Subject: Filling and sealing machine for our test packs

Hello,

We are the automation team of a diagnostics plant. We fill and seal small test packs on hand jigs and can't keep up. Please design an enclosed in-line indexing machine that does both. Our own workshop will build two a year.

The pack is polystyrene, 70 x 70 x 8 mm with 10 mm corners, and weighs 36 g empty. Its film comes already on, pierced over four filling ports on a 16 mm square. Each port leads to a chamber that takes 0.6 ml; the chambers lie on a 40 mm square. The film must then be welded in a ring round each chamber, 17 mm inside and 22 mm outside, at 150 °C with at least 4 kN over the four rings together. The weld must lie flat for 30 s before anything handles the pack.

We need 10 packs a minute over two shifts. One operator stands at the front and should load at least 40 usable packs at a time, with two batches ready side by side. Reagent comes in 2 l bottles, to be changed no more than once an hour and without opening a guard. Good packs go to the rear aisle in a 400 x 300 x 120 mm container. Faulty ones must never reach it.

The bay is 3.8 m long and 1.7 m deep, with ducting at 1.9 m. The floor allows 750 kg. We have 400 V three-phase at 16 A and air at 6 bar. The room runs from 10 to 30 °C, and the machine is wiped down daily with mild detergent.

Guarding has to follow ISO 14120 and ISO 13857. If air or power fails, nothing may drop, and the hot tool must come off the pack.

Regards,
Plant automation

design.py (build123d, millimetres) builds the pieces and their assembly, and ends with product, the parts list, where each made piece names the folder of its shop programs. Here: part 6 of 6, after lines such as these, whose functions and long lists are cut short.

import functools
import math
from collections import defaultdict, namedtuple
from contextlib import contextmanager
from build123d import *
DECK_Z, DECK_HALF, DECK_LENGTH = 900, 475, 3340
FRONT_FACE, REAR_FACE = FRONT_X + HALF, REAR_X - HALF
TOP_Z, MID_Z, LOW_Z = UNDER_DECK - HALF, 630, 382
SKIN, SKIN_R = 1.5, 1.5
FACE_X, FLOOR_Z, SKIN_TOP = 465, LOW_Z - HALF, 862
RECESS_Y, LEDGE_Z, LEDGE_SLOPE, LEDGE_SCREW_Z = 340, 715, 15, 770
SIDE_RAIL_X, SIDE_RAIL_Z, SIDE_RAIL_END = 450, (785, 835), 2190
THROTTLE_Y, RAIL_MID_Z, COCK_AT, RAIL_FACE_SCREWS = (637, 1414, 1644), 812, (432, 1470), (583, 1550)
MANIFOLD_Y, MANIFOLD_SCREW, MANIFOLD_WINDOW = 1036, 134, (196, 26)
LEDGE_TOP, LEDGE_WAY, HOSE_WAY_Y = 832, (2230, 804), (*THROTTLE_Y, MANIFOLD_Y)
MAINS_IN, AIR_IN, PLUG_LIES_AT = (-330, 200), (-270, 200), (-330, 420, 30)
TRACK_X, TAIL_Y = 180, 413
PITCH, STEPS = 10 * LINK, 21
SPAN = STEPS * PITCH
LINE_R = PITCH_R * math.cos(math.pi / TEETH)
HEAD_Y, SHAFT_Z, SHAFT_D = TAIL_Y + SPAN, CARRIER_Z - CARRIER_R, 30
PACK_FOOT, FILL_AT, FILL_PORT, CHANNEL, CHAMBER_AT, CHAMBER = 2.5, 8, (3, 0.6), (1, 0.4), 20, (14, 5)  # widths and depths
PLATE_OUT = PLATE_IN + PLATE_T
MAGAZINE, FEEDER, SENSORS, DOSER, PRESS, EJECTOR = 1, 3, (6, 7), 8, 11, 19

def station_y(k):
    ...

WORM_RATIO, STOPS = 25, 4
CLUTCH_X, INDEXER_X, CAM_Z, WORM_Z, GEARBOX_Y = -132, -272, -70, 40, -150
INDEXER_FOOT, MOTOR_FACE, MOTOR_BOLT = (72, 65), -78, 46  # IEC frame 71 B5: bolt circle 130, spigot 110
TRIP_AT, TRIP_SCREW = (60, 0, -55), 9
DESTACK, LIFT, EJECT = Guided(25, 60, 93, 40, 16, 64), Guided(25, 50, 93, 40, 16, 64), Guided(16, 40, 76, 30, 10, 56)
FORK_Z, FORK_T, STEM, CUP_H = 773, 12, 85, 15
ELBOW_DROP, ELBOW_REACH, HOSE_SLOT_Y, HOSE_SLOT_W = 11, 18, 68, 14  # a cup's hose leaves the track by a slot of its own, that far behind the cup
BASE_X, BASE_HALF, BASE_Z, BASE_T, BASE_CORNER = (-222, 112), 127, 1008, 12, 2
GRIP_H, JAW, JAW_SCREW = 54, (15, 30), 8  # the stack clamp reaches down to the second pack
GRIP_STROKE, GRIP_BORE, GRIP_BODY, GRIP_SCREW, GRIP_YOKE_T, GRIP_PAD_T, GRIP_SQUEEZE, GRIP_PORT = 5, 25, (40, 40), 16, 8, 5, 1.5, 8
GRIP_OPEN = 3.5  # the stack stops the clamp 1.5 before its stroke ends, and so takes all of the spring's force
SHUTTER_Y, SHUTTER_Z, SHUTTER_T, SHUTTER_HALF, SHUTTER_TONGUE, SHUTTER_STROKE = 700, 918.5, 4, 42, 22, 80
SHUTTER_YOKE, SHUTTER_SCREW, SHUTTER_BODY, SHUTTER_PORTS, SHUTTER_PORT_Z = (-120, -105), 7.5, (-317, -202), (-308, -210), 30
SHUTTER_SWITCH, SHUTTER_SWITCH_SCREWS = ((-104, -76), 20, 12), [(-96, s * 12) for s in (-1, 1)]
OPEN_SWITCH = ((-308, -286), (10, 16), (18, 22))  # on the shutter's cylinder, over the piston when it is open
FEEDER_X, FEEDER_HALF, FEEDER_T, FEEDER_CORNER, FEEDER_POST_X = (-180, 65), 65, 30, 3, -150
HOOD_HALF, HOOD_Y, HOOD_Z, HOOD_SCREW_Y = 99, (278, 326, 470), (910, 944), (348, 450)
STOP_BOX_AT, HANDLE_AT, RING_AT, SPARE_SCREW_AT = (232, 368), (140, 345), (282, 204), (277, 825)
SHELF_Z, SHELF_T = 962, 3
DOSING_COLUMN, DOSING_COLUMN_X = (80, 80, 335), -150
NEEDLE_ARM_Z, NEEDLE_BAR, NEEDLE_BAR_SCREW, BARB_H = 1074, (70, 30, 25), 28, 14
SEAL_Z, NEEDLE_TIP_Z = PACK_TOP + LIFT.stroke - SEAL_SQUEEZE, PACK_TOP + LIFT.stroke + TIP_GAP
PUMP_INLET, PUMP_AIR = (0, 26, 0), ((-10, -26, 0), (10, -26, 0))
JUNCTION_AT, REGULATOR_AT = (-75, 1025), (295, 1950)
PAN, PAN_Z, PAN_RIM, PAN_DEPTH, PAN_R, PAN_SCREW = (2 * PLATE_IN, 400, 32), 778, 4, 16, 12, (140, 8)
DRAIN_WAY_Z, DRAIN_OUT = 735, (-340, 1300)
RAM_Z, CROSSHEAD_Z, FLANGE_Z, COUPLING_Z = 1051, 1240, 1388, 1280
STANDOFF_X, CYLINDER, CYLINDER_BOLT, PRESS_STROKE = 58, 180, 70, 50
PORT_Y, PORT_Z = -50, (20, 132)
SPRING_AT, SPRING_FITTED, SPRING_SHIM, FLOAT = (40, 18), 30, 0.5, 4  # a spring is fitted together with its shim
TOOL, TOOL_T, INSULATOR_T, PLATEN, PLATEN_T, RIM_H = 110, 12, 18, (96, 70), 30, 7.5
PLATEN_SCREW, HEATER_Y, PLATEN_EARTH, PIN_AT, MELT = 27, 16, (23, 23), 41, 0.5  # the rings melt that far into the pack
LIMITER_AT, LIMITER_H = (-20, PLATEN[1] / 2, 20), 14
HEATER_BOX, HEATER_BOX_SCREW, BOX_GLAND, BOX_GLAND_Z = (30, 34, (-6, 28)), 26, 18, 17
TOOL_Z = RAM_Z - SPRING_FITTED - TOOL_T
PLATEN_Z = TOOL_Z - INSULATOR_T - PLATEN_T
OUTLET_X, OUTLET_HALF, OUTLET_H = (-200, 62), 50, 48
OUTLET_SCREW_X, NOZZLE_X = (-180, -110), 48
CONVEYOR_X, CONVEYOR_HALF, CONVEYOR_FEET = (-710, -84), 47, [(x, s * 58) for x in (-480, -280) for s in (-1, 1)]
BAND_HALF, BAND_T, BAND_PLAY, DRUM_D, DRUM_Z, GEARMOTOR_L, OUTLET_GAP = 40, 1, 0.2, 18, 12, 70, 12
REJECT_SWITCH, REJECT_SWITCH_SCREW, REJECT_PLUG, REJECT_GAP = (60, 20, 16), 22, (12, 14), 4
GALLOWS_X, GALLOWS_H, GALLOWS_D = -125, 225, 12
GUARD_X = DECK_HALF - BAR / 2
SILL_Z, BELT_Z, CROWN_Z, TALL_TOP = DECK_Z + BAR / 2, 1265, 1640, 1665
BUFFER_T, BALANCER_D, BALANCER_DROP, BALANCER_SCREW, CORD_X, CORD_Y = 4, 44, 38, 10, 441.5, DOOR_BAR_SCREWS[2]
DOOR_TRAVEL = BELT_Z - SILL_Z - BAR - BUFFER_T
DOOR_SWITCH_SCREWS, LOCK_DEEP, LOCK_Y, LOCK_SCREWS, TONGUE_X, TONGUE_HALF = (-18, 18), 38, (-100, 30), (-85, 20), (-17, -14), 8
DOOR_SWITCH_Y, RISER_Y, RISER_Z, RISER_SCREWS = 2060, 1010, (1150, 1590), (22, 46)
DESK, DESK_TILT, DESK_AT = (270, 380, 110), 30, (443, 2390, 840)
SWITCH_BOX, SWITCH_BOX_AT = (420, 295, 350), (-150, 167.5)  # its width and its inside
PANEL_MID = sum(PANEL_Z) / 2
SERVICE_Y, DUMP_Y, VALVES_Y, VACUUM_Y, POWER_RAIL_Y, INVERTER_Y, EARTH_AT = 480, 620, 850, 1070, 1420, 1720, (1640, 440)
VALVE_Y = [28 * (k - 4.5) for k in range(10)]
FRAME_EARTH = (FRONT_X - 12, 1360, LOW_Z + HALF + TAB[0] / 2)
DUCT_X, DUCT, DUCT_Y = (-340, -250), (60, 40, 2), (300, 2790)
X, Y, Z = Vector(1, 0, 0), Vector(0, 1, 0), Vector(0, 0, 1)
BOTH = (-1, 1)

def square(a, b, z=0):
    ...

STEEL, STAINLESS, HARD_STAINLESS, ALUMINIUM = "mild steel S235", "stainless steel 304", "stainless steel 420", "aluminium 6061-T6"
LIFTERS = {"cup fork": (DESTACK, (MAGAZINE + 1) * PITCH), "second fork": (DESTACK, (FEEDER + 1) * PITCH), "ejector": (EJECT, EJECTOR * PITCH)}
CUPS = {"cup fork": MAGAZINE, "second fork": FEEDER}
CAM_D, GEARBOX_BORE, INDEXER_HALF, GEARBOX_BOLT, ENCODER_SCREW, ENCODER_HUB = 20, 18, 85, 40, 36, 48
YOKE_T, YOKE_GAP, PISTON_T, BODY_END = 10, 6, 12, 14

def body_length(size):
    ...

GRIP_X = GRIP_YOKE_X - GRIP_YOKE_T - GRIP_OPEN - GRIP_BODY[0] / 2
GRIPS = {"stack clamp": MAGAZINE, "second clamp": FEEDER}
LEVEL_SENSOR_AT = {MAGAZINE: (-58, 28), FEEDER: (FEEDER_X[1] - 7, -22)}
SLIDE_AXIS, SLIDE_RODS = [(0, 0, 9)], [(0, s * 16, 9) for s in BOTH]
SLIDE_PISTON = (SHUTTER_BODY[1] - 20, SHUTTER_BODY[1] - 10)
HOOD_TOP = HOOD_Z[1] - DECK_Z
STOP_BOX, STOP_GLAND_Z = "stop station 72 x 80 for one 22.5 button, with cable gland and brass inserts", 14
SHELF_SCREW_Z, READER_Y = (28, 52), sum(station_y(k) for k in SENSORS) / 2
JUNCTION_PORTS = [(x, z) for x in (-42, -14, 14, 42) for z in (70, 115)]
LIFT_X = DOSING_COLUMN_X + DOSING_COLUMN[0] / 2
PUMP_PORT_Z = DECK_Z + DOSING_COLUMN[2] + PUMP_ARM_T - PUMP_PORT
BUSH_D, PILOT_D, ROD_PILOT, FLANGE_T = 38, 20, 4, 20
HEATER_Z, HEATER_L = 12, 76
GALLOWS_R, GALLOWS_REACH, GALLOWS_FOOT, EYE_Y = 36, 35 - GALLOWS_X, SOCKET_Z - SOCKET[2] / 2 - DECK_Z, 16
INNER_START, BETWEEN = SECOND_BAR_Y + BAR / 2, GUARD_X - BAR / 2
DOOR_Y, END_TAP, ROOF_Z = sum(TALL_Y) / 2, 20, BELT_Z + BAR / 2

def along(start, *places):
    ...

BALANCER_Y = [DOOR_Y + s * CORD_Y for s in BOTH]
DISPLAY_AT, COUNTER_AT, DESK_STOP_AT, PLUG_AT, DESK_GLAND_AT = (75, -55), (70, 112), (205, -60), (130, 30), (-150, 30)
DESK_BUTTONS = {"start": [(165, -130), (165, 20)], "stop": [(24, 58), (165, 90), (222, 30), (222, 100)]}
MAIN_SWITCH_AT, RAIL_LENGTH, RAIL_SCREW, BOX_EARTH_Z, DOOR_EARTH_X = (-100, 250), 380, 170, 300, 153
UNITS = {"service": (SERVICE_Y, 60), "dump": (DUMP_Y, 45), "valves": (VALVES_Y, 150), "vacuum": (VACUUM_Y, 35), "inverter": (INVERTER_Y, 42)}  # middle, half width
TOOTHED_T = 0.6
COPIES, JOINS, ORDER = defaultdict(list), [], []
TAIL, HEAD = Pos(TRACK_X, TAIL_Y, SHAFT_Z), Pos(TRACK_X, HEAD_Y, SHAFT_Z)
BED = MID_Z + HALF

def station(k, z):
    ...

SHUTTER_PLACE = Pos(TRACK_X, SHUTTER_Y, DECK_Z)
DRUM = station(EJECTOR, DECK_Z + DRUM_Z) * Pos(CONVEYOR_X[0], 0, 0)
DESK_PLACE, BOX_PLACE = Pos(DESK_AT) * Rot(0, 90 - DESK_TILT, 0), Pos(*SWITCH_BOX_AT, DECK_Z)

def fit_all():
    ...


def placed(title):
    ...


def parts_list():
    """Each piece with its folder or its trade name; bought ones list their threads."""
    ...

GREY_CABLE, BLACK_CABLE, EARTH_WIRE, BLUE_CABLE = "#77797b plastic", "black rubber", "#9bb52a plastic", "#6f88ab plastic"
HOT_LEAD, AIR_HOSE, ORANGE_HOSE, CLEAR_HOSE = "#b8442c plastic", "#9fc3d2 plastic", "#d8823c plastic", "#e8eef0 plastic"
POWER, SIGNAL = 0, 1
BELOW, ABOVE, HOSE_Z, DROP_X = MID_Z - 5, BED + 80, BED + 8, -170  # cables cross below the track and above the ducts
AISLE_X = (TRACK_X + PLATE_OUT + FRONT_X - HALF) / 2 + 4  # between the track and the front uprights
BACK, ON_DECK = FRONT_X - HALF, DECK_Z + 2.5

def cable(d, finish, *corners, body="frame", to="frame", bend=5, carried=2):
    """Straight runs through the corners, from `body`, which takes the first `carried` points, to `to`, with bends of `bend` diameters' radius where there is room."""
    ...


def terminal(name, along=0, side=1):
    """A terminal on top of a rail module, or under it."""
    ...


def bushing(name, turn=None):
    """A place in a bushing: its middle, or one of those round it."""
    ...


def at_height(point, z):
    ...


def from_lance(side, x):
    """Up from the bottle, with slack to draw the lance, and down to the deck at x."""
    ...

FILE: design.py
def electric_cables():
    filled = [0, 0]

    def in_duct(duct, d, y0, y1, open_end=False):
        """Takes the next free place in a duct, from y0 to y1."""
        layer, x = divmod(filled[duct], DUCT[0] - 14)
        filled[duct] += d + 0.5
        x, z = DUCT_X[duct] - DUCT[0] / 2 + 3 + x + d / 2, BED + 11 + 10 * layer
        return [(x, y0, ABOVE + 20 * open_end), (x, y0 + 90 * (not open_end), z), (x, y1 - 90, z), (x, y1, ABOVE)]

    def down(module, along, hole):
        start = terminal(module, along, -1)
        return [start, start - Z * 40, at_height(hole, DECK_Z + 40), at_height(hole, DECK_Z - 55)]

    def trunk(d, finish, module, along, hole, y, *rest, duct=SIGNAL, **words):
        """From a module in the switch box, through the deck and along a duct as far as y."""
        return cable(d, finish, *down(module, along, hole), *in_duct(duct, d, hole.Y, y, True), *rest, **words)

    def to_plate(end):
        return [(DROP_X, end.Y, ABOVE), (DROP_X, end.Y, BELOW), at_height(end, BELOW), end]

    def to_unit(d, module, along, hole, end):
        return trunk(d, GREY_CABLE, module, along, hole, Vector(end).Y, *to_plate(Vector(end)))

    def link(a, b, side=1, rise=26, d=5):
        start, end = terminal(*a, side), terminal(*b, side)
        return cable(d, BLACK_CABLE, start, start + Z * (side * rise), end + Z * (side * rise), end)

    def desk(*point):
        return (DESK_PLACE * Pos(*point)).position

    def to_junction(port, *corners):
        end = Vector(JUNCTION_AT[0] + JUNCTION_PORTS[port][0], JUNCTION_AT[1] + 39, DECK_Z + JUNCTION_PORTS[port][1])
        return cable(4, BLACK_CABLE, *corners, end + Y * 35, end)

    switch = (BOX_PLACE * Pos(MAIN_SWITCH_AT[0], 50 - SKIN - SWITCH_BOX[1] / 2, MAIN_SWITCH_AT[1])).position
    live, switched, mains = bushing("power", 210), bushing("power", 330), terminal("mains terminals", -15)

    def from_switch(hole, s):
        return [switch + X * (5.5 * s), switch + Vector(5.5 * s, 60, 0), switch + Vector(5.5 * s, 70, -140), at_height(hole, DECK_Z + 60), at_height(hole, DECK_Z - 55)]

    inverter_top, inverter_foot = Vector(BACK + 80, INVERTER_Y + 15, PANEL_MID + 72), Vector(BACK + 80, INVERTER_Y, PANEL_MID - 72)
    motor = Vector(TRACK_X + INDEXER_X + MOTOR_FACE - 92, HEAD_Y + GEARBOX_Y - 104, SHAFT_Z + CAM_Z + WORM_Z)
    feed, earth, box_earth = terminal("second contactor", 10, -1), terminal("mains terminals", -20, -1), terminal("terminals", 20)
    stud_top, box_stud = Vector(BACK + 14 + TOOTHED_T, *EARTH_AT), (BOX_PLACE * Pos(RAIL_SCREW, SWITCH_BOX[1] / 2 - 17 - TOOTHED_T, BOX_EARTH_Z)).position
    frame_earth, frame_stud = terminal("mains terminals", -8, -1), Vector(FRAME_EARTH) - Y * (14 + TOOTHED_T)
    door_earth, door_stud = terminal("terminals", 10), (BOX_PLACE * Pos(DOOR_EARTH_X, 14 + TOOTHED_T - SWITCH_BOX[1] / 2, BOX_EARTH_Z)).position
    power = [
        cable(10, BLACK_CABLE, *from_switch(live, -1), (*MAINS_IN, BED), (*MAINS_IN, PLUG_LIES_AT[2]), PLUG_LIES_AT),
        cable(10, GREY_CABLE, *from_switch(switched, 1), *in_duct(POWER, 10, switched.Y, mains.Y, True), *to_plate(mains)),
        link(("mains terminals", 10), ("main breaker", 0)),
        link(("main breaker", 10), ("supply breaker", 0), -1, 22), link(("second contactor", -10), ("heater breaker", 0), -1, 28), link(("main breaker", -20), ("contactor", 0), -1, 34),
        link(("heater breaker", -5), ("heater relay", -10)), link(("contactor", 0), ("second contactor", -5)),
        trunk(7, GREY_CABLE, "supply", 10, bushing("power", 90), terminal("supply breaker").Y, *to_plate(terminal("supply breaker")), duct=POWER),
        cable(7, GREY_CABLE, feed, feed - Z * 28, inverter_foot - Vector(0, 100, 8), inverter_foot - Vector(0, 60, 40), inverter_foot - Z * 40, inverter_foot),
        cable(10, "#e07b2a plastic", *to_plate(inverter_top)[::-1], *in_duct(POWER, 10, inverter_top.Y, motor.Y - 150), motor - Y * 70, motor),
        cable(4, EARTH_WIRE, earth, earth - Z * 41, stud_top + Vector(30, -35, -20), stud_top + X * 30, stud_top),
        cable(4, EARTH_WIRE, frame_earth, frame_earth - Z * 30, frame_stud - Y * 30, frame_stud),
        cable(4, EARTH_WIRE, box_earth, box_earth + Z * 25, box_stud - Y * 45, box_stud),
        cable(4, EARTH_WIRE, door_earth, at_height(door_earth, door_stud.Z + 25), door_stud + Vector(0, 110, -40), door_stud + Y * 40, door_stud),
        *[link((a, 8), (b, -8), d=4) for a, b in zip(("supply", "cpu", "inputs", "outputs", "safety"), ("cpu", "inputs", "outputs", "safety", "terminals"))],
        link(("safety", 0), ("conveyor relay", -3), rise=34, d=4), link(("outputs", 0), ("conveyor relay", 3), rise=42, d=4),
    ]

    platen, box = station(PRESS, PLATEN_Z).position, station(PRESS, TOOL_Z).position - X * (TOOL / 2 + HEATER_BOX[0])
    for d, finish, out, y, z in [*((2, HOT_LEAD, 4, s * HEATER_Y + 1.5 * lead, HEATER_Z) for s in BOTH for lead in BOTH), (3, BLACK_CABLE, 14, 0, HEATER_Z), (4, EARTH_WIRE, 14 + TOOTHED_T, *PLATEN_EARTH)]:
        start, end = platen + Vector(-PLATEN[0] / 2 - out, y, z), box + Vector(6, y, HEATER_BOX[2][0])
        power.append(cable(d, finish, start, at_height(end, start.Z), end, body="tool", to="tool"))
    start, end = platen + Vector(LIMITER_AT) + Y * LIMITER_H, box + Vector(15, HEATER_BOX[1], BOX_GLAND_Z)
    power.append(cable(4, HOT_LEAD, start, start + Y * 22, Vector(end.X, start.Y + 22, end.Z), end, body="tool", to="tool"))

    def from_tool(k, hole):
        """A wide bow, which takes the press's stroke."""
        start = box + Vector(-BOX_GLAND, k * HEATER_Y, BOX_GLAND_Z)
        return [start, at_height(hole, start.Z), at_height(hole, ABOVE - 30)]

    def to_power_plate(hole, end):
        return [at_height(hole, BELOW) - Y * 80, (hole.X, end.Y, BELOW), at_height(end, BELOW), end]

    for k, d, finish, end in ((-1, 7, HOT_LEAD, terminal("heater relay", 11)), (1, 4, EARTH_WIRE, terminal("mains terminals", -26))):
        hole = bushing("heaters", 90 * k)
        power.append(cable(d, finish, *from_tool(k, hole), *to_power_plate(hole, end), body="tool", bend=10))

    def out_of_cabinet(y):
        return [(AISLE_X, y, BELOW), (AISLE_X, y, LEDGE_WAY[1] + 2), (FRONT_FACE + 14, y, LEDGE_WAY[1] + 2), (FACE_X + 22, y - 10, LEDGE_Z + 10)]

    (plug_x, plug_z), (gland_y, gland_z), wall, way_y = PLUG_AT, DESK_GLAND_AT, -DESK[1] / 2, LEDGE_WAY[0] - 8
    stop_gland, stop_hole = Vector(*STOP_BOX_AT, DECK_Z + HOOD_TOP + SKIN + STOP_GLAND_Z), bushing("stop box")
    door, door_hole, jack = Vector(BETWEEN - LOCK_DEEP, DOOR_SWITCH_Y + sum(LOCK_Y) / 2, SILL_Z), bushing("regulator", 90), bushing("junction")
    encoder, eye, eye_hole = Vector(TRACK_X + INDEXER_X, HEAD_Y + INDEXER_HALF + 22, SHAFT_Z + CAM_Z + 42), Vector(TRACK_X, station_y(EJECTOR + 1) + EYE_Y, DECK_Z + GALLOWS_H + 26), bushing("gallows")
    belt_hole, gearmotor = bushing("conveyor"), DRUM.position - Y * (CONVEYOR_HALF + GEARMOTOR_L)
    shut, shut_hole = SHUTTER_PLACE.position + Vector(sum(SHUTTER_SWITCH[0]) / 2, -SHUTTER_SWITCH[1], SHUTTER_SWITCH[2] - 4), bushing("shutter switch")
    signals = [
        trunk(12, BLUE_CABLE, "terminals", -5, bushing("safety", 0), way_y, (DROP_X, way_y, ABOVE), (DROP_X, way_y, BELOW), *out_of_cabinet(way_y),
              (FACE_X + 30, way_y - 100, 520), desk(plug_x + 190, wall - 40, plug_z), desk(plug_x + 36, wall - 40, plug_z)),
        trunk(9, BLACK_CABLE, "inputs", -15, bushing("inputs", 0), jack.Y, at_height(jack, ABOVE + 60), at_height(jack, DECK_Z + 80), (JUNCTION_AT[0] - 65, jack.Y, DECK_Z + 80)),
        to_unit(8, "outputs", 0, bushing("outputs", 0), (BACK + 17, VALVES_Y + 140, PANEL_MID + 50)),
        to_unit(5, "outputs", -12, bushing("outputs", 180), (BACK + 22, VACUUM_Y + 20, PANEL_MID + 24)),
        to_unit(5, "outputs", 12, bushing("outputs", 90), terminal("heater relay", -2)),
        to_unit(7, "safety", -15, bushing("outputs", 270), inverter_top - Y * 30),
        to_unit(6, "cpu", 10, bushing("inputs"), inverter_top - Y * 15),
        trunk(4, BLACK_CABLE, "safety", -20, bushing("outputs", 315), shut_hole.Y, at_height(shut_hole, FORK_Z + 30), at_height(shut_hole, shut.Z + 8), (shut.X, shut_hole.Y, shut.Z), shut, bend=3),
        trunk(5, BLACK_CABLE, "conveyor relay", 0, bushing("outputs", 135), belt_hole.Y - 60, at_height(belt_hole, ABOVE + 60), at_height(belt_hole, DECK_Z + 40), (gearmotor.X, belt_hole.Y, gearmotor.Z), gearmotor),
        to_unit(6, "safety", -5, bushing("safety", 140), (BACK + 35, DUMP_Y + 22, PANEL_MID + 70)),
        to_unit(6, "safety", -10, bushing("safety"), (BACK + 35, DUMP_Y - 22, PANEL_MID + 70)),
        to_unit(4, "inputs", -22, bushing("inputs", 45), (BACK + 30, SERVICE_Y + 33, PANEL_MID + 56)),
        to_unit(5, "safety", 2, bushing("safety", 180), terminal("contactor", -14)),
        to_unit(5, "safety", 9, bushing("safety", 220), terminal("second contactor", 14)),
        trunk(6, BLACK_CABLE, "safety", 16, bushing("safety", 80), door_hole.Y, *to_plate(at_height(door_hole, door.Z))[:-1], at_height(door_hole, door.Z + 10), door - X * 50, door),
        cable(6, BLACK_CABLE, *down("terminals", -22, bushing("safety", 280)), at_height(stop_hole, DECK_Z - 75), at_height(stop_hole, DECK_Z + 40), (TRACK_X - HOOD_HALF, stop_gland.Y - 70, stop_gland.Z - 10),
              stop_gland - Vector(50, 110, 22), stop_gland - Y * 105, stop_gland - Y * 7),
        trunk(6, BLACK_CABLE, "cpu", 25, bushing("inputs", 180), DUCT_Y[1] - 90, (DROP_X - 30, DUCT_Y[1], TOP_Z), (DROP_X - 30, encoder.Y, TOP_Z), at_height(encoder, TOP_Z), encoder),
        trunk(4, BLACK_CABLE, "inputs", 0, bushing("inputs", 90), DUCT_Y[1] - 130, (eye_hole.X, DUCT_Y[1] - 50, SHAFT_Z), at_height(eye_hole, SHAFT_Z), at_height(eye_hole, eye.Z + 30), eye + Z * 30, eye),
        cable(5, BLACK_CABLE, *from_tool(0, bushing("heaters")), (0, way_y - 200, BELOW + 50), (0, way_y + 20, BELOW), *out_of_cabinet(way_y + 20), (FACE_X + 25, way_y - 40, 480), (FACE_X + 110, way_y - 40, 420),
              desk(DESK[0] + 110, gland_y, gland_z), desk(COUNTER_AT[0], gland_y, gland_z), desk(*COUNTER_AT, gland_z), desk(*COUNTER_AT, DESK[2] - 45), body="tool", bend=12),
    ]
    for along, turn, (size, y) in zip((6, 11, 16), (135, 315, 270), LIFTERS.values()):
        end = Vector(TRACK_X - PLATE_OUT - size.thick / 2, TAIL_Y + y + size.width / 2 + 4, FORK_Z - 39)
        leave = min(end.Y + 24, DUCT_Y[1] - 160)
        signals.append(trunk(4, BLACK_CABLE, "inputs", along, bushing("inputs", turn), leave, (20, leave, FORK_Z), *[(20, end.Y + 24, FORK_Z)] * (size is EJECT), end + Y * 24, end))
    trip = (HEAD * Pos(INDEXER_X + 18, -16, 0) * Pos(TRIP_AT)).position
    signals.append(trunk(4, BLACK_CABLE, "inputs", 22, bushing("inputs", 225), DUCT_Y[1] - 190, (DROP_X + 60, DUCT_Y[1] - 120, trip.Z), trip - Y * 240, trip))
    opened, open_hole = SHUTTER_PLACE.position + Vector(OPEN_SWITCH[0][0], *(sum(pair) / 2 for pair in OPEN_SWITCH[1:])), bushing("shutter") + Y * 2.9
    signals.append(trunk(3, BLACK_CABLE, "inputs", -6, bushing("outputs", 225), open_hole.Y, at_height(open_hole, ABOVE + 60), at_height(open_hole, opened.Z), opened - X * 20, opened))
    reject, leave = (COPIES["Reject switch"][0].at * Pos(0, 0, REJECT_PLUG[1])).position, DUCT_Y[1] - 290
    signals.append(trunk(4, BLACK_CABLE, "safety", 22, bushing("safety", 250), leave, (30, leave, ABOVE), (30, DUCT_Y[1] - 90, HOSE_Z), (30, DUCT_Y[1] + 20, HOSE_Z),
                         (30, DUCT_Y[1] + 80, BELOW), at_height(reject, BELOW), reject, bend=3))
    backs = [(DISPLAY_AT, 45), ((COUNTER_AT[0] + 25, COUNTER_AT[1]), 45), (DESK_STOP_AT, 45)] + [(p, 34) for p in DESK_BUTTONS["start"] + DESK_BUTTONS["stop"]]
    signals += [cable(4, BLUE_CABLE, desk(plug_x, wall + 16, plug_z), desk(plug_x, y - 24, plug_z), desk(x, y, plug_z), desk(x, y, DESK[2] - depth)) for (x, y), depth in backs]

    def along_deck(x, y, past=150):
        return [(x, y, ON_DECK), (x, JUNCTION_AT[1] + past, ON_DECK)]

    shelf = SHELF_Z + SHELF_T + 12
    stack, level = (station(k, BASE_Z - 12).position + Vector(at) + Y * 7 for k, at in LEVEL_SENSOR_AT.items())
    lift = Vector(TRACK_X + LIFT_X + LIFT.thick / 2, station_y(DOSER) + LIFT.width / 2 + 4, NEEDLE_ARM_Z + 39)
    press, past_post = Vector(TRACK_X - CYLINDER / 2 + 2, station_y(PRESS), FLANGE_Z + FLANGE_T + 60), station_y(FEEDER) + FEEDER_HALF - 2.5
    return power + signals + [
        to_junction(6, (TRACK_X - 38, station_y(SENSORS[0]), shelf), (TRACK_X - 52, station_y(SENSORS[0]), shelf), (TRACK_X - 76, READER_Y - 36, shelf), (-20, READER_Y - 36, shelf)),
        to_junction(7, (TRACK_X - 48, READER_Y, shelf), (-30, READER_Y, shelf)),
        to_junction(4, (TRACK_X - 38, station_y(SENSORS[1]), shelf), (-50, station_y(SENSORS[1]), shelf)),
        to_junction(2, lift, lift + Y * 26, (-40, lift.Y + 26, lift.Z), *along_deck(-122, lift.Y + 26)),
        to_junction(0, press, press - X * 20, press - Vector(20, 0, 90), (30, press.Y - 28, CROSSHEAD_Z + 50), (30, press.Y - 28, DECK_Z + 20), *along_deck(-130, press.Y - 28)),
        to_junction(5, level, (level.X, past_post, level.Z), (0, past_post, level.Z), *along_deck(0, past_post, 120)),
        to_junction(3, stack, stack + Y * 22, (-6, stack.Y + 22, stack.Z), (-6, station_y(FEEDER), stack.Z), *along_deck(-6, station_y(FEEDER), 105)),
        to_junction(1, *from_lance(1, -138), along_deck(-138, 0)[1]),
    ]


def hoses():
    lanes, plugged = iter(range(-30, DROP_X, -10)), (5, 8, 9)

    def from_valve(k, port):
        """Port 0 has air while the valve rests, port 1 only while it is switched on. Clamps and jet take port 1, and their valves' port 0 is plugged."""
        start = Vector(BACK + 46 + 20 * port, VALVES_Y + VALVE_Y[k], PANEL_MID + 46)
        return [start, at_height(start, BELOW - 5 if k in plugged else BELOW - 12 + 22 * port)]

    def along(start, y):
        """Lies on the cross tubes, behind the track."""
        x, way = next(lanes), math.copysign(90, y - start.Y)
        return [(x, start.Y, start.Z), (x, start.Y + way, HOSE_Z), (x, y, HOSE_Z)]

    def line(d, k, port, y, *rest, finish=AIR_HOSE, **words):
        start = from_valve(k, port)
        return cable(d, finish, *start, *along(start[-1], y), *rest, **words)

    def up(hole, z):
        return [at_height(hole, ABOVE + 40), at_height(hole, z)]

    def ports(size):
        return [FORK_Z - YOKE_T - YOKE_GAP - z for z in (8, body_length(size) - 8)]

    def round_column(hole, side, z, x):
        y = station_y(DOSER) + side * 62
        return [*up(hole, z), (TRACK_X + DOSING_COLUMN_X - 65, y, z), (x, y, z)]

    pump = station(DOSER, PUMP_PORT_Z).position

    def to_pump(hole, at, z):
        port = pump + Vector(at)
        return [*round_column(hole, -1, z, port.X), at_height(port, z), port]

    inlet, doser = Vector(BACK + 30, SERVICE_Y - 53, PANEL_MID + 22), station_y(DOSER)
    out = [
        cable(10, AIR_HOSE, (*AIR_IN, FLOOR_Z + 12), (*AIR_IN, BELOW - 100), (AIR_IN[0], inlet.Y, BELOW - 100), (DROP_X, inlet.Y, BELOW), at_height(inlet, BELOW), inlet),
        *[cable(d, AIR_HOSE, (BACK + 20, a + half, PANEL_MID), (BACK + 20, b - other, PANEL_MID)) for d, (a, half), (b, other) in (
            (10, UNITS["service"], UNITS["dump"]), (10, UNITS["dump"], UNITS["valves"]), (6, UNITS["valves"], UNITS["vacuum"]))],
    ]
    for port in (0, 1):
        for valve, body in zip((0, 6), CUPS):
            start, end = from_valve(valve, port), Vector(TRACK_X - PLATE_OUT - DESTACK.thick - 16, TAIL_Y + LIFTERS[body][1], ports(DESTACK)[port])
            out.append(cable(6, AIR_HOSE, *start, (8 * port - 15, start[1].Y, start[1].Z), (8 * port - 15, end.Y, end.Z), end))
        end = Vector(TRACK_X - PLATE_OUT - EJECT.thick - 16, station_y(EJECTOR), ports(EJECT)[port])
        out.append(line(6, 1, port, end.Y - 240, end - Vector(40, 110, 0), end - X * 40, end))
        end = Vector(TRACK_X + LIFT_X + LIFT.thick + 16, doser, NEEDLE_ARM_Z + FORK_Z - ports(LIFT)[port])
        out.append(line(6, 2, port, doser - 60, *round_column(bushing("doser", 270 + 60 * port), -1, end.Z, end.X + 34), end + X * 34, end))
        out.append(line(6, 3, port, doser - 60, *to_pump(bushing("doser", 210 - 60 * port), PUMP_AIR[port], PUMP_PORT_Z - 24 - 8 * port)))

    def to_magazines(valve, port, hole, z, *rest):
        start = from_valve(valve, port)
        return cable(4, AIR_HOSE, *start, (hole.X, start[1].Y, start[1].Z), at_height(hole, start[1].Z), at_height(hole, z), *rest, bend=3)

    for port, (s, x, k) in enumerate(zip(BOTH, SHUTTER_PORTS, GRIPS.values())):
        end, rise = SHUTTER_PLACE.position + Vector(x, 0, SHUTTER_PORT_Z), 16 + 6 * port
        out.append(to_magazines(7, port, bushing("shutter") - X * (2.2 * s), end.Z + rise, end + Z * rise, end))
        end, hole = station(k, BASE_Z - GRIP_H / 2).position + X * (GRIP_X - GRIP_BODY[0] / 2 - GRIP_PORT), bushing("clamps") + X * (2.2 * s)
        out.append(to_magazines(8 + port, 1, hole, end.Z, (end.X - 16, hole.Y + 20 * s, end.Z), end - X * 16, end))

    def to_press(port):
        end, hole = Vector(TRACK_X - CYLINDER / 2 - 54, station_y(PRESS) + PORT_Y, FLANGE_Z + FLANGE_T + PORT_Z[port]), bushing("press", 180 * port)
        return [*up(hole, end.Z), end]

    def at_regulator(s):
        hole = bushing("regulator", 270 + 70 * s)
        return [at_height(hole, BELOW + 6 * s), at_height(hole, DECK_Z + 26), (hole.X, REGULATOR_AT[1] + 34, DECK_Z + 26)]

    way_y, nozzle, outlet = bushing("regulator").Y - 4, Vector(TRACK_X + NOZZLE_X, station_y(EJECTOR), DECK_Z + OUTLET_H + 16), bushing("outlet")
    suction, riser = pump + Vector(PUMP_INLET), Vector(-146, doser + 62, PUMP_PORT_Z - 24)
    out += [
        line(10, 4, 0, station_y(PRESS) - 150, *to_press(0), bend=4),
        line(8, 4, 1, way_y - 90, (0, way_y, BELOW), *at_regulator(-1)),
        cable(8, AIR_HOSE, *at_regulator(1)[::-1], (-40, way_y, BELOW + 6), (-40, way_y - 120, HOSE_Z + 20), *to_press(1)),
        line(6, 5, 1, outlet.Y - 80, *up(outlet, nozzle.Z + 50), (nozzle.X, outlet.Y, nozzle.Z + 90), nozzle + Z * 70, nozzle, finish=ORANGE_HOSE, bend=10),
        cable(4, CLEAR_HOSE, *from_lance(-1, riser.X), at_height(riser, ON_DECK), riser, (suction.X, riser.Y, riser.Z), at_height(suction, riser.Z), suction),
        cable(8, CLEAR_HOSE, (TRACK_X, doser, PAN_Z - 14), (TRACK_X, doser, DRAIN_WAY_Z), (40, doser, DRAIN_WAY_Z), (40, doser, PANEL_MID + 60), (*DRAIN_OUT, FLOOR_Z + 100), (*DRAIN_OUT, FLOOR_Z + 12)),
    ]
    for p in square(FILL_AT, FILL_AT):  # each bows out, with slack for the lift's stroke
        end = pump + Vector(p)
        barb = at_height(end, NEEDLE_ARM_Z - FORK_T + BARB_H)
        out.append(cable(4, CLEAR_HOSE, barb, barb + Z * 25, (barb + end) / 2 + X * 85, end - Z * 25, end, body="needle head"))
    for s, (body, k) in zip((1, -1), CUPS.items()):  # each rides in its slot, high over the returning carriers; a loop behind the track takes the stroke
        elbow, generator = station(k, FORK_Z - ELBOW_DROP).position, Vector(BACK + 22, VACUUM_Y - 10 + 10 * s, PANEL_MID + 24)
        loop = Vector(-125 - 10 * s, elbow.Y + HOSE_SLOT_Y, elbow.Z)
        out.append(cable(6, AIR_HOSE, elbow + Y * ELBOW_REACH, elbow + Y * HOSE_SLOT_Y, loop, at_height(loop, BELOW - 20), (loop.X, generator.Y, BELOW - 20), at_height(generator, BELOW - 20), generator, body=body, carried=3))
    # The exhausts of three valves go to the throttles on the side rail; the supply goes to its test points and their cock.
    for k, (y, x) in enumerate([*((y, SIDE_RAIL_X - 30) for y in THROTTLE_Y), (MANIFOLD_Y, SIDE_RAIL_X - SKIN - 22)]):
        start, z = Vector(BACK + 17, VALVES_Y - 84 + 28 * k, PANEL_MID + 50), ABOVE - 10 * k
        out.append(cable(6, AIR_HOSE, start, at_height(start, z - 50), (AISLE_X, start.Y + math.copysign(40, y - start.Y), z), (AISLE_X, y, z), (AISLE_X, y, RAIL_MID_Z), (x, y, RAIL_MID_Z)))
    test, cock = Vector(SIDE_RAIL_X - SKIN - 22, MANIFOLD_Y + 110, RAIL_MID_Z + 10), Vector(*COCK_AT, SIDE_RAIL_Z[0] + 12)
    return out + [cable(4, AIR_HOSE, test, test - X * 30, (test.X - 30, cock.Y, test.Z), at_height(cock, test.Z), cock)]


def door_cords():
    """From an eye under a screw of the door's bar up to each balancer."""
    return [{"d": 1.5, "finish": STAINLESS, "through": [[body, [CORD_X, y, z], [0, 0, 1]] for body, z in (("door", BELT_Z + 4), ("frame", CROWN_Z - BALANCER_DROP - BALANCER_D / 2))]} for y in BALANCER_Y]


if __name__ == "__main__":
    fit_all()
    assembly = Compound(children=[
        *placed("Rear bottom rail"),  # Rear bottom rail
        *placed("End cross tube"),  # End cross tube
        *placed("Floor cross tube"),  # Floor cross tube
        *placed("Front bottom rail"),  # Front bottom rail
        *placed("Leg"),  # Leg
        *placed("Foot plate"),  # Foot plate
        *placed("Rear upright"),  # Rear upright
        *placed("Front upright"),  # Front upright
        *placed("Rear top rail"),  # Rear top rail
        *placed("Front top rail"),  # Front top rail
        *placed("Hanger"),  # Hanger
        *placed("Track cross tube"),  # Track cross tube
        *placed("Drive plate"),  # Drive plate
        *placed("Lug"),  # Lug
        *placed("Cover post"),  # Cover post
        *placed("Pin post"),  # Pin post
        *placed("Box tab"),  # Box tab
        *placed("Rivet nut"),  # Rivet nut
        *placed("Tray"),  # Tray
        *placed("Button screw M5x12"),  # Button screw M5x12
        *placed("Plinth end"),  # Plinth end
        *placed("Plinth side"),  # Plinth side
        *placed("Levelling foot"),  # Levelling foot
        *placed("Thin nut M16"),  # Thin nut M16
        *placed("Gland"),  # Gland
        *placed("Air inlet"),  # Air inlet
        *placed("Drain outlet"),  # Drain outlet
        *placed("Lock nut"),  # Lock nut
        *placed("Rear track plate"),  # Rear track plate
        *placed("Spacer"),  # Spacer
        *placed("Anvil beam"),  # Anvil beam
        *placed("Cap screw M8x30"),  # Cap screw M8x30
        *placed("Chain rail"),  # Chain rail
        *placed("Cap screw M6x25"),  # Cap screw M6x25
        *placed("Rail sleeve"),  # Rail sleeve
        *placed("Cap screw M6x30"),  # Cap screw M6x30
        *placed("Tail shaft"),  # Tail shaft
        *placed("Key"),  # Key
        *placed("Sprocket"),  # Sprocket
        *placed("Set screw M6x10"),  # Set screw M6x10
        *placed("Head shaft"),  # Head shaft
        *placed("Destacker cylinder"),  # Destacker cylinder
        *placed("Destacker yoke"),  # Destacker yoke
        *placed("Cap screw M6x50"),  # Cap screw M6x50
        *placed("Cup fork"),  # Cup fork
        *placed("Cap screw M6x20"),  # Cap screw M6x20
        *placed("Drip pan"),  # Drip pan
        *placed("Drain barb"),  # Drain barb
        *placed("Ejector cylinder"),  # Ejector cylinder
        *placed("Ejector yoke"),  # Ejector yoke
        *placed("Cap screw M6x40"),  # Cap screw M6x40
        *placed("Ejector arm"),  # Ejector arm
        *placed("Front track plate"),  # Front track plate
        *placed("Tension slide"),  # Tension slide
        *placed("Cap screw M8x20"),  # Cap screw M8x20
        *placed("Bearing housing"),  # Bearing housing
        *placed("Bearing ring"),  # Bearing ring
        *placed("Cap screw M10x25"),  # Cap screw M10x25
        *placed("Set screw M6x6"),  # Set screw M6x6
        *placed("Jack block"),  # Jack block
        *placed("Set screw M6x40"),  # Set screw M6x40
        *placed("Stem"),  # Stem
        *placed("Vacuum fitting"),  # Vacuum fitting
        *placed("Suction cup"),  # Suction cup
        *placed("Cap screw M8x25"),  # Cap screw M8x25
        *placed("Pusher pad"),  # Pusher pad
        *placed("Anvil shim"),  # Anvil shim
        *placed("Anvil"),  # Anvil
        *placed("Cap screw M8x45"),  # Cap screw M8x45
        *placed("Press post"),  # Press post
        *placed("Cap screw M12x45"),  # Cap screw M12x45
        *placed("Station angle"),  # Station angle
        *placed("Feeder angle"),  # Feeder angle
        *placed("Gallows socket"),  # Gallows socket
        *placed("Cap screw M6x65"),  # Cap screw M6x65
        *placed("Chain run"),  # Chain run
        *placed("Chain wrap"),  # Chain wrap
        *placed("Carrier"),  # Carrier
        *placed("Pin bush"),  # Pin bush
        *placed("Centring collar"),  # Centring collar
        *placed("Keeper"),  # Keeper
        *placed("Countersunk screw M4x12"),  # Countersunk screw M4x12
        *placed("Nest"),  # Nest
        *placed("Return rail"),  # Return rail
        *placed("Peel shim"),  # Peel shim
        *placed("Wide washer M6"),  # Wide washer M6
        *placed("Hex bolt M6x25"),  # Hex bolt M6x25
        *placed("Clutch"),  # Clutch
        *placed("Indexer housing"),  # Indexer housing
        *placed("Index turret"),  # Index turret
        *placed("Index cam"),  # Index cam
        *placed("Trip switch"),  # Trip switch
        *placed("Cap screw M4x45"),  # Cap screw M4x45
        *placed("Wide washer M8"),  # Wide washer M8
        *placed("Nut M8"),  # Nut M8
        *placed("Gearbox housing"),  # Gearbox housing
        *placed("Worm wheel"),  # Worm wheel
        *placed("Worm"),  # Worm
        *placed("Hex bolt M6x16"),  # Hex bolt M6x16
        *placed("Motor stator"),  # Motor stator
        *placed("Motor rotor"),  # Motor rotor
        *placed("Hex bolt M8x20"),  # Hex bolt M8x20
        *placed("Encoder body"),  # Encoder body
        *placed("Encoder hub"),  # Encoder hub
        *placed("Cap screw M4x10"),  # Cap screw M4x10
        *placed("Set screw M4x5"),  # Set screw M4x5
        *placed("Duct"),  # Duct
        *placed("Air plate"),  # Air plate
        *placed("Clinch nut"),  # Clinch nut
        *placed("Power plate"),  # Power plate
        *placed("Service unit"),  # Service unit
        *placed("Button screw M5x8"),  # Button screw M5x8
        *placed("Dump valve"),  # Dump valve
        *placed("Valve terminal"),  # Valve terminal
        *placed("Vacuum generator"),  # Vacuum generator
        *placed("Inverter"),  # Inverter
        *placed("Hat rail"),  # Hat rail
        *placed("Button screw M5x6"),  # Button screw M5x6
        *placed("Terminal block"),  # Terminal block
        *placed("Main breaker"),  # Main breaker
        *placed("Branch breaker"),  # Branch breaker
        *placed("Heater relay"),  # Heater relay
        *placed("Contactor"),  # Contactor
        *placed("Toothed washer"),  # Toothed washer
        *placed("Earth stud"),  # Earth stud
        *placed("Control bracket"),  # Control bracket
        *placed("Cap screw M5x16"),  # Cap screw M5x16
        *placed("Pack"),  # Pack
        *placed("Sealed pack"),  # Sealed pack
        *placed("Near deck"),  # Near deck
        *placed("Clinch stud"),  # Clinch stud
        *placed("Clinch stand-off"),  # Clinch stand-off
        *placed("Bushing"),  # Bushing
        *placed("Ring handle"),  # Ring handle
        *placed("Cap screw M8x12"),  # Cap screw M8x12
        *placed("Front magazine deck"),  # Front magazine deck
        *placed("Magazine cheek"),  # Magazine cheek
        *placed("Cap screw M6x16"),  # Cap screw M6x16
        *placed("Rear magazine deck"),  # Rear magazine deck
        *placed("Small bushing"),  # Small bushing
        *placed("Junction box"),  # Junction box
        *placed("Cap screw M5x10"),  # Cap screw M5x10
        *placed("Front press deck"),  # Front press deck
        *placed("Regulator"),  # Regulator
        *placed("Cap screw M5x8"),  # Cap screw M5x8
        *placed("Rear press deck"),  # Rear press deck
        *placed("Spill tub"),  # Spill tub
        *placed("Far deck"),  # Far deck
        *placed("Nut M6"),  # Nut M6
        *placed("Infeed strip"),  # Infeed strip
        *placed("Infeed cover"),  # Infeed cover
        *placed("Outfeed strip"),  # Outfeed strip
        *placed("Outfeed cover"),  # Outfeed cover
        *placed("Hood cheek"),  # Hood cheek
        *placed("Tail hood"),  # Tail hood
        *placed("Stop box base"),  # Stop box base
        *placed("Hood handle"),  # Hood handle
        *placed("Cap screw M5x50"),  # Cap screw M5x50
        *placed("Stop box lid"),  # Stop box lid
        *placed("Stop button"),  # Stop button
        *placed("Ring nut"),  # Ring nut
        *placed("Shutter switch"),  # Shutter switch
        *placed("Countersunk screw M5x16"),  # Countersunk screw M5x16
        *placed("Shutter cylinder"),  # Shutter cylinder
        *placed("Shutter yoke"),  # Shutter yoke
        *placed("Shutter"),  # Shutter
        *placed("Button screw M4x12"),  # Button screw M4x12
        *placed("Magazine plate"),  # Magazine plate
        *placed("Retainer"),  # Retainer
        *placed("Button screw M4x6"),  # Button screw M4x6
        *placed("Stack jaw"),  # Stack jaw
        *placed("Cap screw M4x60"),  # Cap screw M4x60
        *placed("Clamp cylinder"),  # Clamp cylinder
        *placed("Clamp yoke"),  # Clamp yoke
        *placed("Clamp pad"),  # Clamp pad
        *placed("Level sensor"),  # Level sensor
        *placed("Throat wall"),  # Throat wall
        *placed("Button screw M6x10"),  # Button screw M6x10
        *placed("Countersunk screw M6x25"),  # Countersunk screw M6x25
        *placed("Tall guide"),  # Tall guide
        *placed("Guide block"),  # Guide block
        *placed("Button screw M5x35"),  # Button screw M5x35
        *placed("Short guide"),  # Short guide
        *placed("Washer M6"),  # Washer M6
        *placed("Cap screw M6x55"),  # Cap screw M6x55
        *placed("Clear side"),  # Clear side
        *placed("Side knob"),  # Side knob
        *placed("Thumb screw"),  # Thumb screw
        *placed("Feeder post"),  # Feeder post
        *placed("Feeder plate"),  # Feeder plate
        *placed("Feeder skirt"),  # Feeder skirt
        *placed("Button screw M4x8"),  # Button screw M4x8
        *placed("Feeder back"),  # Feeder back
        *placed("Cap screw M8x35"),  # Cap screw M8x35
        *placed("Sensor column"),  # Sensor column
        *placed("Dosing column"),  # Dosing column
        *placed("Sensor shelf"),  # Sensor shelf
        *placed("Pack sensor"),  # Pack sensor
        *placed("Code reader"),  # Code reader
        *placed("Cap screw M6x12"),  # Cap screw M6x12
        *placed("Lift cylinder"),  # Lift cylinder
        *placed("Lift yoke"),  # Lift yoke
        *placed("Needle arm"),  # Needle arm
        *placed("Needle bar"),  # Needle bar
        *placed("Cap screw M5x18"),  # Cap screw M5x18
        *placed("Needle"),  # Needle
        *placed("Needle seal"),  # Needle seal
        *placed("Hose barb"),  # Hose barb
        *placed("Pump arm"),  # Pump arm
        *placed("Dosing pump"),  # Dosing pump
        *placed("Stroke screw"),  # Stroke screw
        *placed("Stripper plate"),  # Stripper plate
        *placed("Ram plate"),  # Ram plate
        *placed("Ram bush"),  # Ram bush
        *placed("Tool bush"),  # Tool bush
        *placed("Push rod"),  # Push rod
        *placed("Stop collar"),  # Stop collar
        *placed("Cap screw M12x60"),  # Cap screw M12x60
        *placed("Rod coupling"),  # Rod coupling
        *placed("Spring shim"),  # Spring shim
        *placed("Die spring"),  # Die spring
        *placed("Platen"),  # Platen
        *placed("Heater"),  # Heater
        *placed("Set screw M5x12"),  # Set screw M5x12
        *placed("Probe"),  # Probe
        *placed("Thermal cut out"),  # Thermal cut out
        *placed("Insulator"),  # Insulator
        *placed("Tool plate"),  # Tool plate
        *placed("Heater box"),  # Heater box
        *placed("Cap screw M4x35"),  # Cap screw M4x35
        *placed("Locating pin"),  # Locating pin
        *placed("Shoulder screw"),  # Shoulder screw
        *placed("Crosshead"),  # Crosshead
        *placed("Stand off"),  # Stand off
        *placed("Cap screw M12x50"),  # Cap screw M12x50
        *placed("Cylinder flange"),  # Cylinder flange
        *placed("Cap screw M12x30"),  # Cap screw M12x30
        *placed("Press cylinder"),  # Press cylinder
        *placed("Press piston"),  # Press piston
        *placed("Cap screw M12x160"),  # Cap screw M12x160
        *placed("Conveyor bed"),  # Conveyor bed
        *placed("Conveyor belt"),  # Conveyor belt
        *placed("Conveyor drum"),  # Conveyor drum
        *placed("Outlet hood"),  # Outlet hood
        *placed("Nozzle"),  # Nozzle
        *placed("Head hood"),  # Head hood
        *placed("Gallows"),  # Gallows
        *placed("Set screw M8x12"),  # Set screw M8x12
        *placed("Outlet sensor"),  # Outlet sensor
        *placed("Front sill"),  # Front sill
        *placed("Slot nut"),  # Slot nut
        *placed("Door sill"),  # Door sill
        *placed("Door switch"),  # Door switch
        *placed("Cap screw M5x45"),  # Cap screw M5x45
        *placed("Rear sill"),  # Rear sill
        *placed("Near door post"),  # Near door post
        *placed("Far door post"),  # Far door post
        *placed("Cap screw M5x20"),  # Cap screw M5x20
        *placed("Rear corner post"),  # Rear corner post
        *placed("Countersunk screw M5x40"),  # Countersunk screw M5x40
        *placed("Front side pane"),  # Front side pane
        *placed("Glazing pad"),  # Glazing pad
        *placed("Front slope post"),  # Front slope post
        *placed("Rear side pane"),  # Rear side pane
        *placed("Rear slope post"),  # Rear slope post
        *placed("Cross bar"),  # Cross bar
        *placed("Slope pane"),  # Slope pane
        *placed("Front belt rail"),  # Front belt rail
        *placed("Rear belt rail"),  # Rear belt rail
        *placed("Upper post"),  # Upper post
        *placed("Countersunk screw M5x50"),  # Countersunk screw M5x50
        *placed("Second bar"),  # Second bar
        *placed("Far pane"),  # Far pane
        *placed("Inner belt rail"),  # Inner belt rail
        *placed("Countersunk screw M5x30"),  # Countersunk screw M5x30
        *placed("Upper bar"),  # Upper bar
        *placed("Upper end pane"),  # Upper end pane
        *placed("Upper far pane"),  # Upper far pane
        *placed("Upper rear pane"),  # Upper rear pane
        *placed("Upper side pane"),  # Upper side pane
        *placed("Rear crown rail"),  # Rear crown rail
        *placed("Inner crown rail"),  # Inner crown rail
        *placed("Far crown bar"),  # Far crown bar
        *placed("Gap strip"),  # Gap strip
        *placed("Door balancer"),  # Door balancer
        *placed("Door bar"),  # Door bar
        *placed("Door buffer"),  # Door buffer

        *placed("Door foot strip"),  # Door foot strip
        *placed("Door actuator"),  # Door actuator
        *placed("Countersunk screw M5x14"),  # Countersunk screw M5x14
        *placed("Door pane"),  # Door pane
        *placed("Door top strip"),  # Door top strip
        *placed("Self-locking nut M4"),  # Self-locking nut M4
        *placed("Door head"),  # Door head
        *placed("Door clamp"),  # Door clamp
        *placed("Post cap"),  # Post cap
        *placed("End cap"),  # End cap
        *placed("Lower roof"),  # Lower roof
        *placed("Upper roof"),  # Upper roof
        *placed("Riser"),  # Riser
        *placed("Long rod"),  # Long rod
        *placed("Middle rod"),  # Middle rod
        *placed("Short rod"),  # Short rod
        *placed("Near ledge"),  # Near ledge
        *placed("Far ledge"),  # Far ledge
        *placed("Near side rail"),  # Near side rail
        *placed("Manifold"),  # Manifold
        *placed("Button screw M5x10"),  # Button screw M5x10
        *placed("Throttle"),  # Throttle
        *placed("Far side rail"),  # Far side rail
        *placed("Drain cock"),  # Drain cock
        *placed("Near panel"),  # Near panel
        *placed("Cabinet end"),  # Cabinet end
        *placed("Drive cover"),  # Drive cover
        *placed("Reject switch"),  # Reject switch
        *placed("Reject box"),  # Reject box
        *placed("Reject actuator"),  # Reject actuator
        *placed("Far panel"),  # Far panel
        *placed("Rear panel"),  # Rear panel
        *placed("Narrow cover"),  # Narrow cover
        *placed("Air cover"),  # Air cover
        *placed("Cover knob"),  # Cover knob
        *placed("Knob clip"),  # Knob clip
        *placed("Power cover"),  # Power cover
        *placed("Button screw M8x16"),  # Button screw M8x16
        *placed("Switch box"),  # Switch box
        *placed("Switch box back"),  # Switch box back
        *placed("Power supply"),  # Power supply
        *placed("Controller"),  # Controller
        *placed("Input module"),  # Input module
        *placed("Output module"),  # Output module
        *placed("Safety relay"),  # Safety relay
        *placed("Conveyor relay"),  # Conveyor relay
        *placed("Switch box door"),  # Switch box door
        *placed("Main switch"),  # Main switch
        *placed("Control box"),  # Control box
        *placed("Control plug"),  # Control plug
        *placed("Control face"),  # Control face
        *placed("Display"),  # Display
        *placed("Temperature controller"),  # Temperature controller
        *placed("Start button"),  # Start button
        *placed("Red button"),  # Red button
        *placed("Mains plug"),  # Mains plug
        *placed("Bin shelf"),  # Bin shelf
        *placed("Button screw M5x16"),  # Button screw M5x16
        *placed("Bin"),  # Bin
        *placed("Bottle"),  # Bottle
        *placed("Suction lance"),  # Suction lance
        *placed("Pack stack"),  # Pack stack
    ])

    product = {
        "name": "In-line indexing filler and sealer for diagnostic packs",
        "yearly": 2,
        "pieces": parts_list(),
        "bodies": {body: [c.name for copies in COPIES.values() for c in copies if c.body == body] for body in (
            "frame", "head shaft", "tail shaft", "upper run", "lower run", "camshaft", "rotor", *CUPS, *GRIPS, "shutter", "needle head", "ram", "tool", "ejector", "drum", "door")},
        "joins": JOINS,
        "joints": [
            {"name": "index", "type": "hinge", "on": "frame", "moves": "head shaft", "at": list(HEAD.position), "axis": [-1, 0, 0], "range": [0, 360 / STOPS]},
            {"name": "tail", "type": "hinge", "on": "frame", "moves": "tail shaft", "at": list(TAIL.position), "axis": [-1, 0, 0]},
            {"name": "upper run", "type": "slide", "on": "frame", "moves": "upper run", "at": [TRACK_X, TAIL_Y + SPAN / 2, SHAFT_Z + LINE_R], "axis": [0, 1, 0], "range": [0, PITCH], "lifts_off": True},
            {"name": "lower run", "type": "slide", "on": "frame", "moves": "lower run", "at": [TRACK_X, TAIL_Y + SPAN / 2, SHAFT_Z - LINE_R], "axis": [0, -1, 0], "range": [0, PITCH], "lifts_off": True},
            {"name": "camshaft", "type": "hinge", "on": "frame", "moves": "camshaft", "at": [TRACK_X + INDEXER_X, HEAD_Y, SHAFT_Z + CAM_Z], "axis": [0, 1, 0]},
            {"name": "rotor", "type": "hinge", "on": "frame", "moves": "rotor", "at": [TRACK_X + INDEXER_X, HEAD_Y + GEARBOX_Y, SHAFT_Z + CAM_Z + WORM_Z], "axis": [1, 0, 0]},
            *[{"name": name, "type": "slide", "on": "frame", "moves": body, "at": [TRACK_X - PLATE_OUT - DESTACK.thick / 2, TAIL_Y + LIFTERS[body][1], FORK_Z - 40], "axis": [0, 0, 1], "range": [0, DESTACK.stroke],
               "after": {"shutter": SHUTTER_STROKE}}
              for name, body in zip(("destacker", "second destacker"), CUPS)],
            *[{"name": body, "type": "slide", "on": "frame", "moves": body, "at": [TRACK_X + GRIP_X, station_y(k), BASE_Z - GRIP_H / 2], "axis": [-1, 0, 0], "range": [0, GRIP_OPEN]} for body, k in GRIPS.items()],
            {"name": "shutter", "type": "slide", "on": "frame", "moves": "shutter", "at": [TRACK_X + SLIDE_PISTON[0], SHUTTER_Y, DECK_Z + SLIDE_AXIS[0][2]], "axis": [-1, 0, 0], "range": [0, SHUTTER_STROKE]},
            {"name": "needle lift", "type": "slide", "on": "frame", "moves": "needle head", "at": [TRACK_X + LIFT_X + LIFT.thick / 2, station_y(DOSER), NEEDLE_ARM_Z + 40], "axis": [0, 0, -1], "range": [0, LIFT.stroke]},
            {"name": "press", "type": "slide", "on": "frame", "moves": "ram", "at": [TRACK_X, station_y(PRESS), RAM_Z], "axis": [0, 0, -1], "range": [0, PRESS_STROKE]},
            {"name": "tool float", "type": "slide", "on": "ram", "moves": "tool", "at": [TRACK_X, station_y(PRESS), RAM_Z], "axis": [0, 0, 1], "range": [0, FLOAT]},
            {"name": "ejector", "type": "slide", "on": "frame", "moves": "ejector", "at": [TRACK_X - PLATE_OUT - EJECT.thick / 2, station_y(EJECTOR), FORK_Z - 40], "axis": [0, 0, 1], "range": [0, EJECT.stroke]},
            {"name": "conveyor", "type": "hinge", "on": "frame", "moves": "drum", "at": list(DRUM.position), "axis": [0, -1, 0]},
            {"name": "door", "type": "slide", "on": "frame", "moves": "door", "at": [GUARD_X, DOOR_Y, BELT_Z + 150], "axis": [0, 0, -1], "range": [0, DOOR_TRAVEL], "holds_by": ["Door clamp-1", "Door pane-1"]},
        ],
        "beside": ["Mains plug-1"],
        "stops": [
            {"joint": "door", "at": 0, "between": ["Door top strip-1", "Door head-1"]},
            {"joint": "door", "at": DOOR_TRAVEL, "between": ["Door buffer-1", "Door sill-1"]},
            {"joint": "tool float", "at": 0, "between": ["Shoulder screw-1", "Tool bush-1"]},
            {"joint": "tool float", "at": FLOAT, "between": ["Tool plate-1", "Stop collar-1"]},
        ],
        "couples": [
            {"follows": "upper run", "drive": "index", "ratio": PITCH * STOPS / 360, "between": ["Chain run-1", "Sprocket-3"]},
            {"follows": "tail", "drive": "index", "ratio": 1, "between": ["Sprocket-1", "Sprocket-3"], "belt": "Chain run-1"},
            {"follows": "lower run", "drive": "tail", "ratio": PITCH * STOPS / 360, "between": ["Chain run-3", "Sprocket-1"]},
            # The cam drives the turret, through 270 deg of its turn, and dwells for 90; the ratio is their mean
            {"follows": "camshaft", "drive": "index", "ratio": STOPS, "between": ["Index cam-1", "Index turret-1"], "unit": True},
            {"follows": "rotor", "drive": "camshaft", "ratio": WORM_RATIO, "between": ["Worm-1", "Worm wheel-1"], "unit": True},
        ],
        "followers": [{"joint": "tool float", "between": ["Locating pin-1", f"Pin bush-{PRESS + 1}"], "toward": -1}],
        "bends": [["Suction cup-1", "Pack stack-1"]],
        "springs": [{"copy": c.name, "from": ["ram", list(c.at.position + Z * (SPRING_FITTED - SPRING_SHIM))], "to": ["tool", list(c.at.position)]} for c in COPIES["Die spring"]],
        "drives": [
            # 2.5 N m at the motor, 25:1 in the worm and 1.7:1 where the cam is fastest give 67 N m after losses; the clutch lets go at 60, and a step takes 10.
            # The guided cylinders are rated at 4.5 bar and peak at 6, the press at 2.7 and 3.2; clamps and press less their springs. The destackers' throttle fittings set their speed.
            {"joint": "index", "by": ["Motor stator-1", "Motor rotor-1"], "rated": 50, "peak": 60, "speed": 198, "brake": True},
            {"joint": "destacker", "by": ["Destacker cylinder-1", "Destacker yoke-1"], "rated": 220, "peak": 290, "speed": 100},
            {"joint": "second destacker", "by": ["Destacker cylinder-2", "Destacker yoke-2"], "rated": 220, "peak": 290, "speed": 100},
            *[{"joint": body, "by": [f"Clamp cylinder-{k}", f"Clamp yoke-{k}"], "rated": 95, "peak": 155, "speed": 100} for k, body in enumerate(GRIPS, 1)],
            {"joint": "shutter", "by": ["Shutter cylinder-1", "Shutter yoke-1"], "rated": 29, "peak": 47, "speed": 400},
            {"joint": "needle lift", "by": ["Lift cylinder-1", "Lift yoke-1"], "rated": 220, "peak": 290, "speed": 150},
            {"joint": "press", "by": ["Press cylinder-1", "Press piston-1"], "rated": 4700, "peak": 5700, "speed": 100},
            {"joint": "ejector", "by": ["Ejector cylinder-1", "Ejector yoke-1"], "rated": 90, "peak": 120, "speed": 200},
            {"joint": "conveyor", "by": ["Conveyor bed-1", "Conveyor drum-1"], "rated": 0.3, "peak": 0.5, "speed": 570},
        ],
        "tools": [
            {"on": f"Nest-{PRESS + 1}", "at": [TRACK_X, station_y(PRESS), DECK_Z], "payload_kg": 5},
            *[{"on": c.name, "at": list(c.at.position + Z * CUP_H), "payload_kg": 0.2} for c in COPIES["Suction cup"]],
            {"on": "Needle-1", "at": [TRACK_X - FILL_AT, station_y(DOSER) - FILL_AT, NEEDLE_TIP_Z], "payload_kg": 0.1},
            {"on": "Platen-1", "at": [TRACK_X, station_y(PRESS), PLATEN_Z - RIM_H], "payload_kg": 0.2},
            {"on": "Pusher pad-1", "at": [TRACK_X, station_y(EJECTOR), FORK_Z + FORK_T + STEM + CUP_H], "payload_kg": 0.2},
        ],
        # Supply rails
        #   400 V 3~ 16 A: plug, main switch, terminals, breaker with RCD, both safety contactors, inverter (1.7 A); a 10 mm cable goes on to the motor (1.1 A) and its brake.
        #   230 V 6 A, from behind both contactors: heater breaker, solid-state relay, the box on the tool, thermal cut-out, two cartridge heaters (2.2 A).
        #   230 V 6 A: supply breaker, power supply.
        #   24 V 5 A, from the power supply: CPU, inputs, outputs, safety relay, conveyor, and the control box by the 12 mm cable (3 A in all).
        # Outputs: valve terminal (8 mm cable); vacuum generator and heater relay (5 mm each). The CPU starts the inverter, and stops it in each dwell (6 mm).
        #   The conveyor relay (4 mm) takes the valves' 24 V from the safety relay (4 mm), and switches the conveyor's motor (5 mm; 1.9 A at most as it starts).
        # Inputs: encoder and dwell switch on the CPU (6 mm); outlet sensor and the switches of air pressure, clutch, destackers and ejector (4 mm each) and of the open shutter (3 mm); through the junction box (9 mm)
        #   both level sensors, both pack sensors, the code reader, the bottle's float and the switches of lift and press; the Pt100 goes to the temperature controller (5 mm).
        # Earth: frame, power plate, platen, switch box and its door each have a stud and a 4 mm wire; the motor's is in its cable.
        # Ordinary stops: a low stack or bottle, a full outlet and a call to open the door let the cycle end, with all tools up.
        # Stop circuit: both mushrooms, the guard lock (6 mm) and the reject box's switch (4 mm) feed the safety relay. It opens both contactors and the inverter's safe torque off (7 mm), so that the heaters
        #   go dead and the brake falls in, cuts the supply of valves and conveyor, and drops both spools of the dump valve (6 mm each). The return spring then lifts the ram, a pilot check
        #   valve keeps the needles from sinking, and the clamps hold the stacks. The packs then under needles and press ride on into the reject box.
        #   The relay frees the guard lock 3 s after the dump valve reports no pressure. The shutter's switch (4 mm) works the safe torque off alone.
        "cables": electric_cables() + hoses() + door_cords(),
        "order": ORDER,
        "show": [
            {"move": {"door": DOOR_TRAVEL}, "seconds": 0.9},
            {"move": {"shutter": SHUTTER_STROKE}, "seconds": 0.3},
            {"move": {"destacker": DESTACK.stroke, "needle lift": LIFT.stroke, "press": PRESS_STROKE, "ejector": EJECT.stroke}, "seconds": 0.9},
            *[{"move": {"stack clamp": stroke}, "seconds": 0.15} for stroke in (GRIP_OPEN, 0)],
            {"move": {"destacker": 0, "ejector": 0}, "seconds": 0.9},
            {"move": {"shutter": 0, "needle lift": 0, "press": 0, "conveyor": 300}, "seconds": 0.8},
            {"move": {"index": 360 / STOPS, "conveyor": 720}, "seconds": 1.2},
            {"move": {"shutter": SHUTTER_STROKE}, "seconds": 0.3},
            {"move": {"second destacker": DESTACK.stroke, "ejector": EJECT.stroke}, "seconds": 0.9},
            *[{"move": {"second clamp": stroke}, "seconds": 0.15} for stroke in (GRIP_OPEN, 0)],
            {"move": {"second destacker": 0, "ejector": 0}, "seconds": 0.9},
            {"move": {"shutter": 0}, "seconds": 0.3},
        ],
        "spec": {"grams": 600000, "volts": 400, "watts": 1100, "hot": {"Heater-1": 150, "Heater-2": 150},
                 "loads": [{"on": "Anvil-1", "newtons": 5700, "way": [0, 0, -1]}, {"joint": "index", "newton_metres": 60}], "flows": [
            {"of": "water", "bar": 2, "in": [TRACK_X - FILL_AT, station_y(DOSER) - FILL_AT, NEEDLE_ARM_Z], "out": [TRACK_X - FILL_AT, station_y(DOSER) - FILL_AT, NEEDLE_TIP_Z + 2], "bore": 1},
            {"of": "air", "bar": 0.8, "in": [TRACK_X, station_y(MAGAZINE), FORK_Z + FORK_T + STEM + 6], "out": [TRACK_X, station_y(MAGAZINE) + ELBOW_REACH - 2, FORK_Z - ELBOW_DROP], "bore": 3}]},
    }
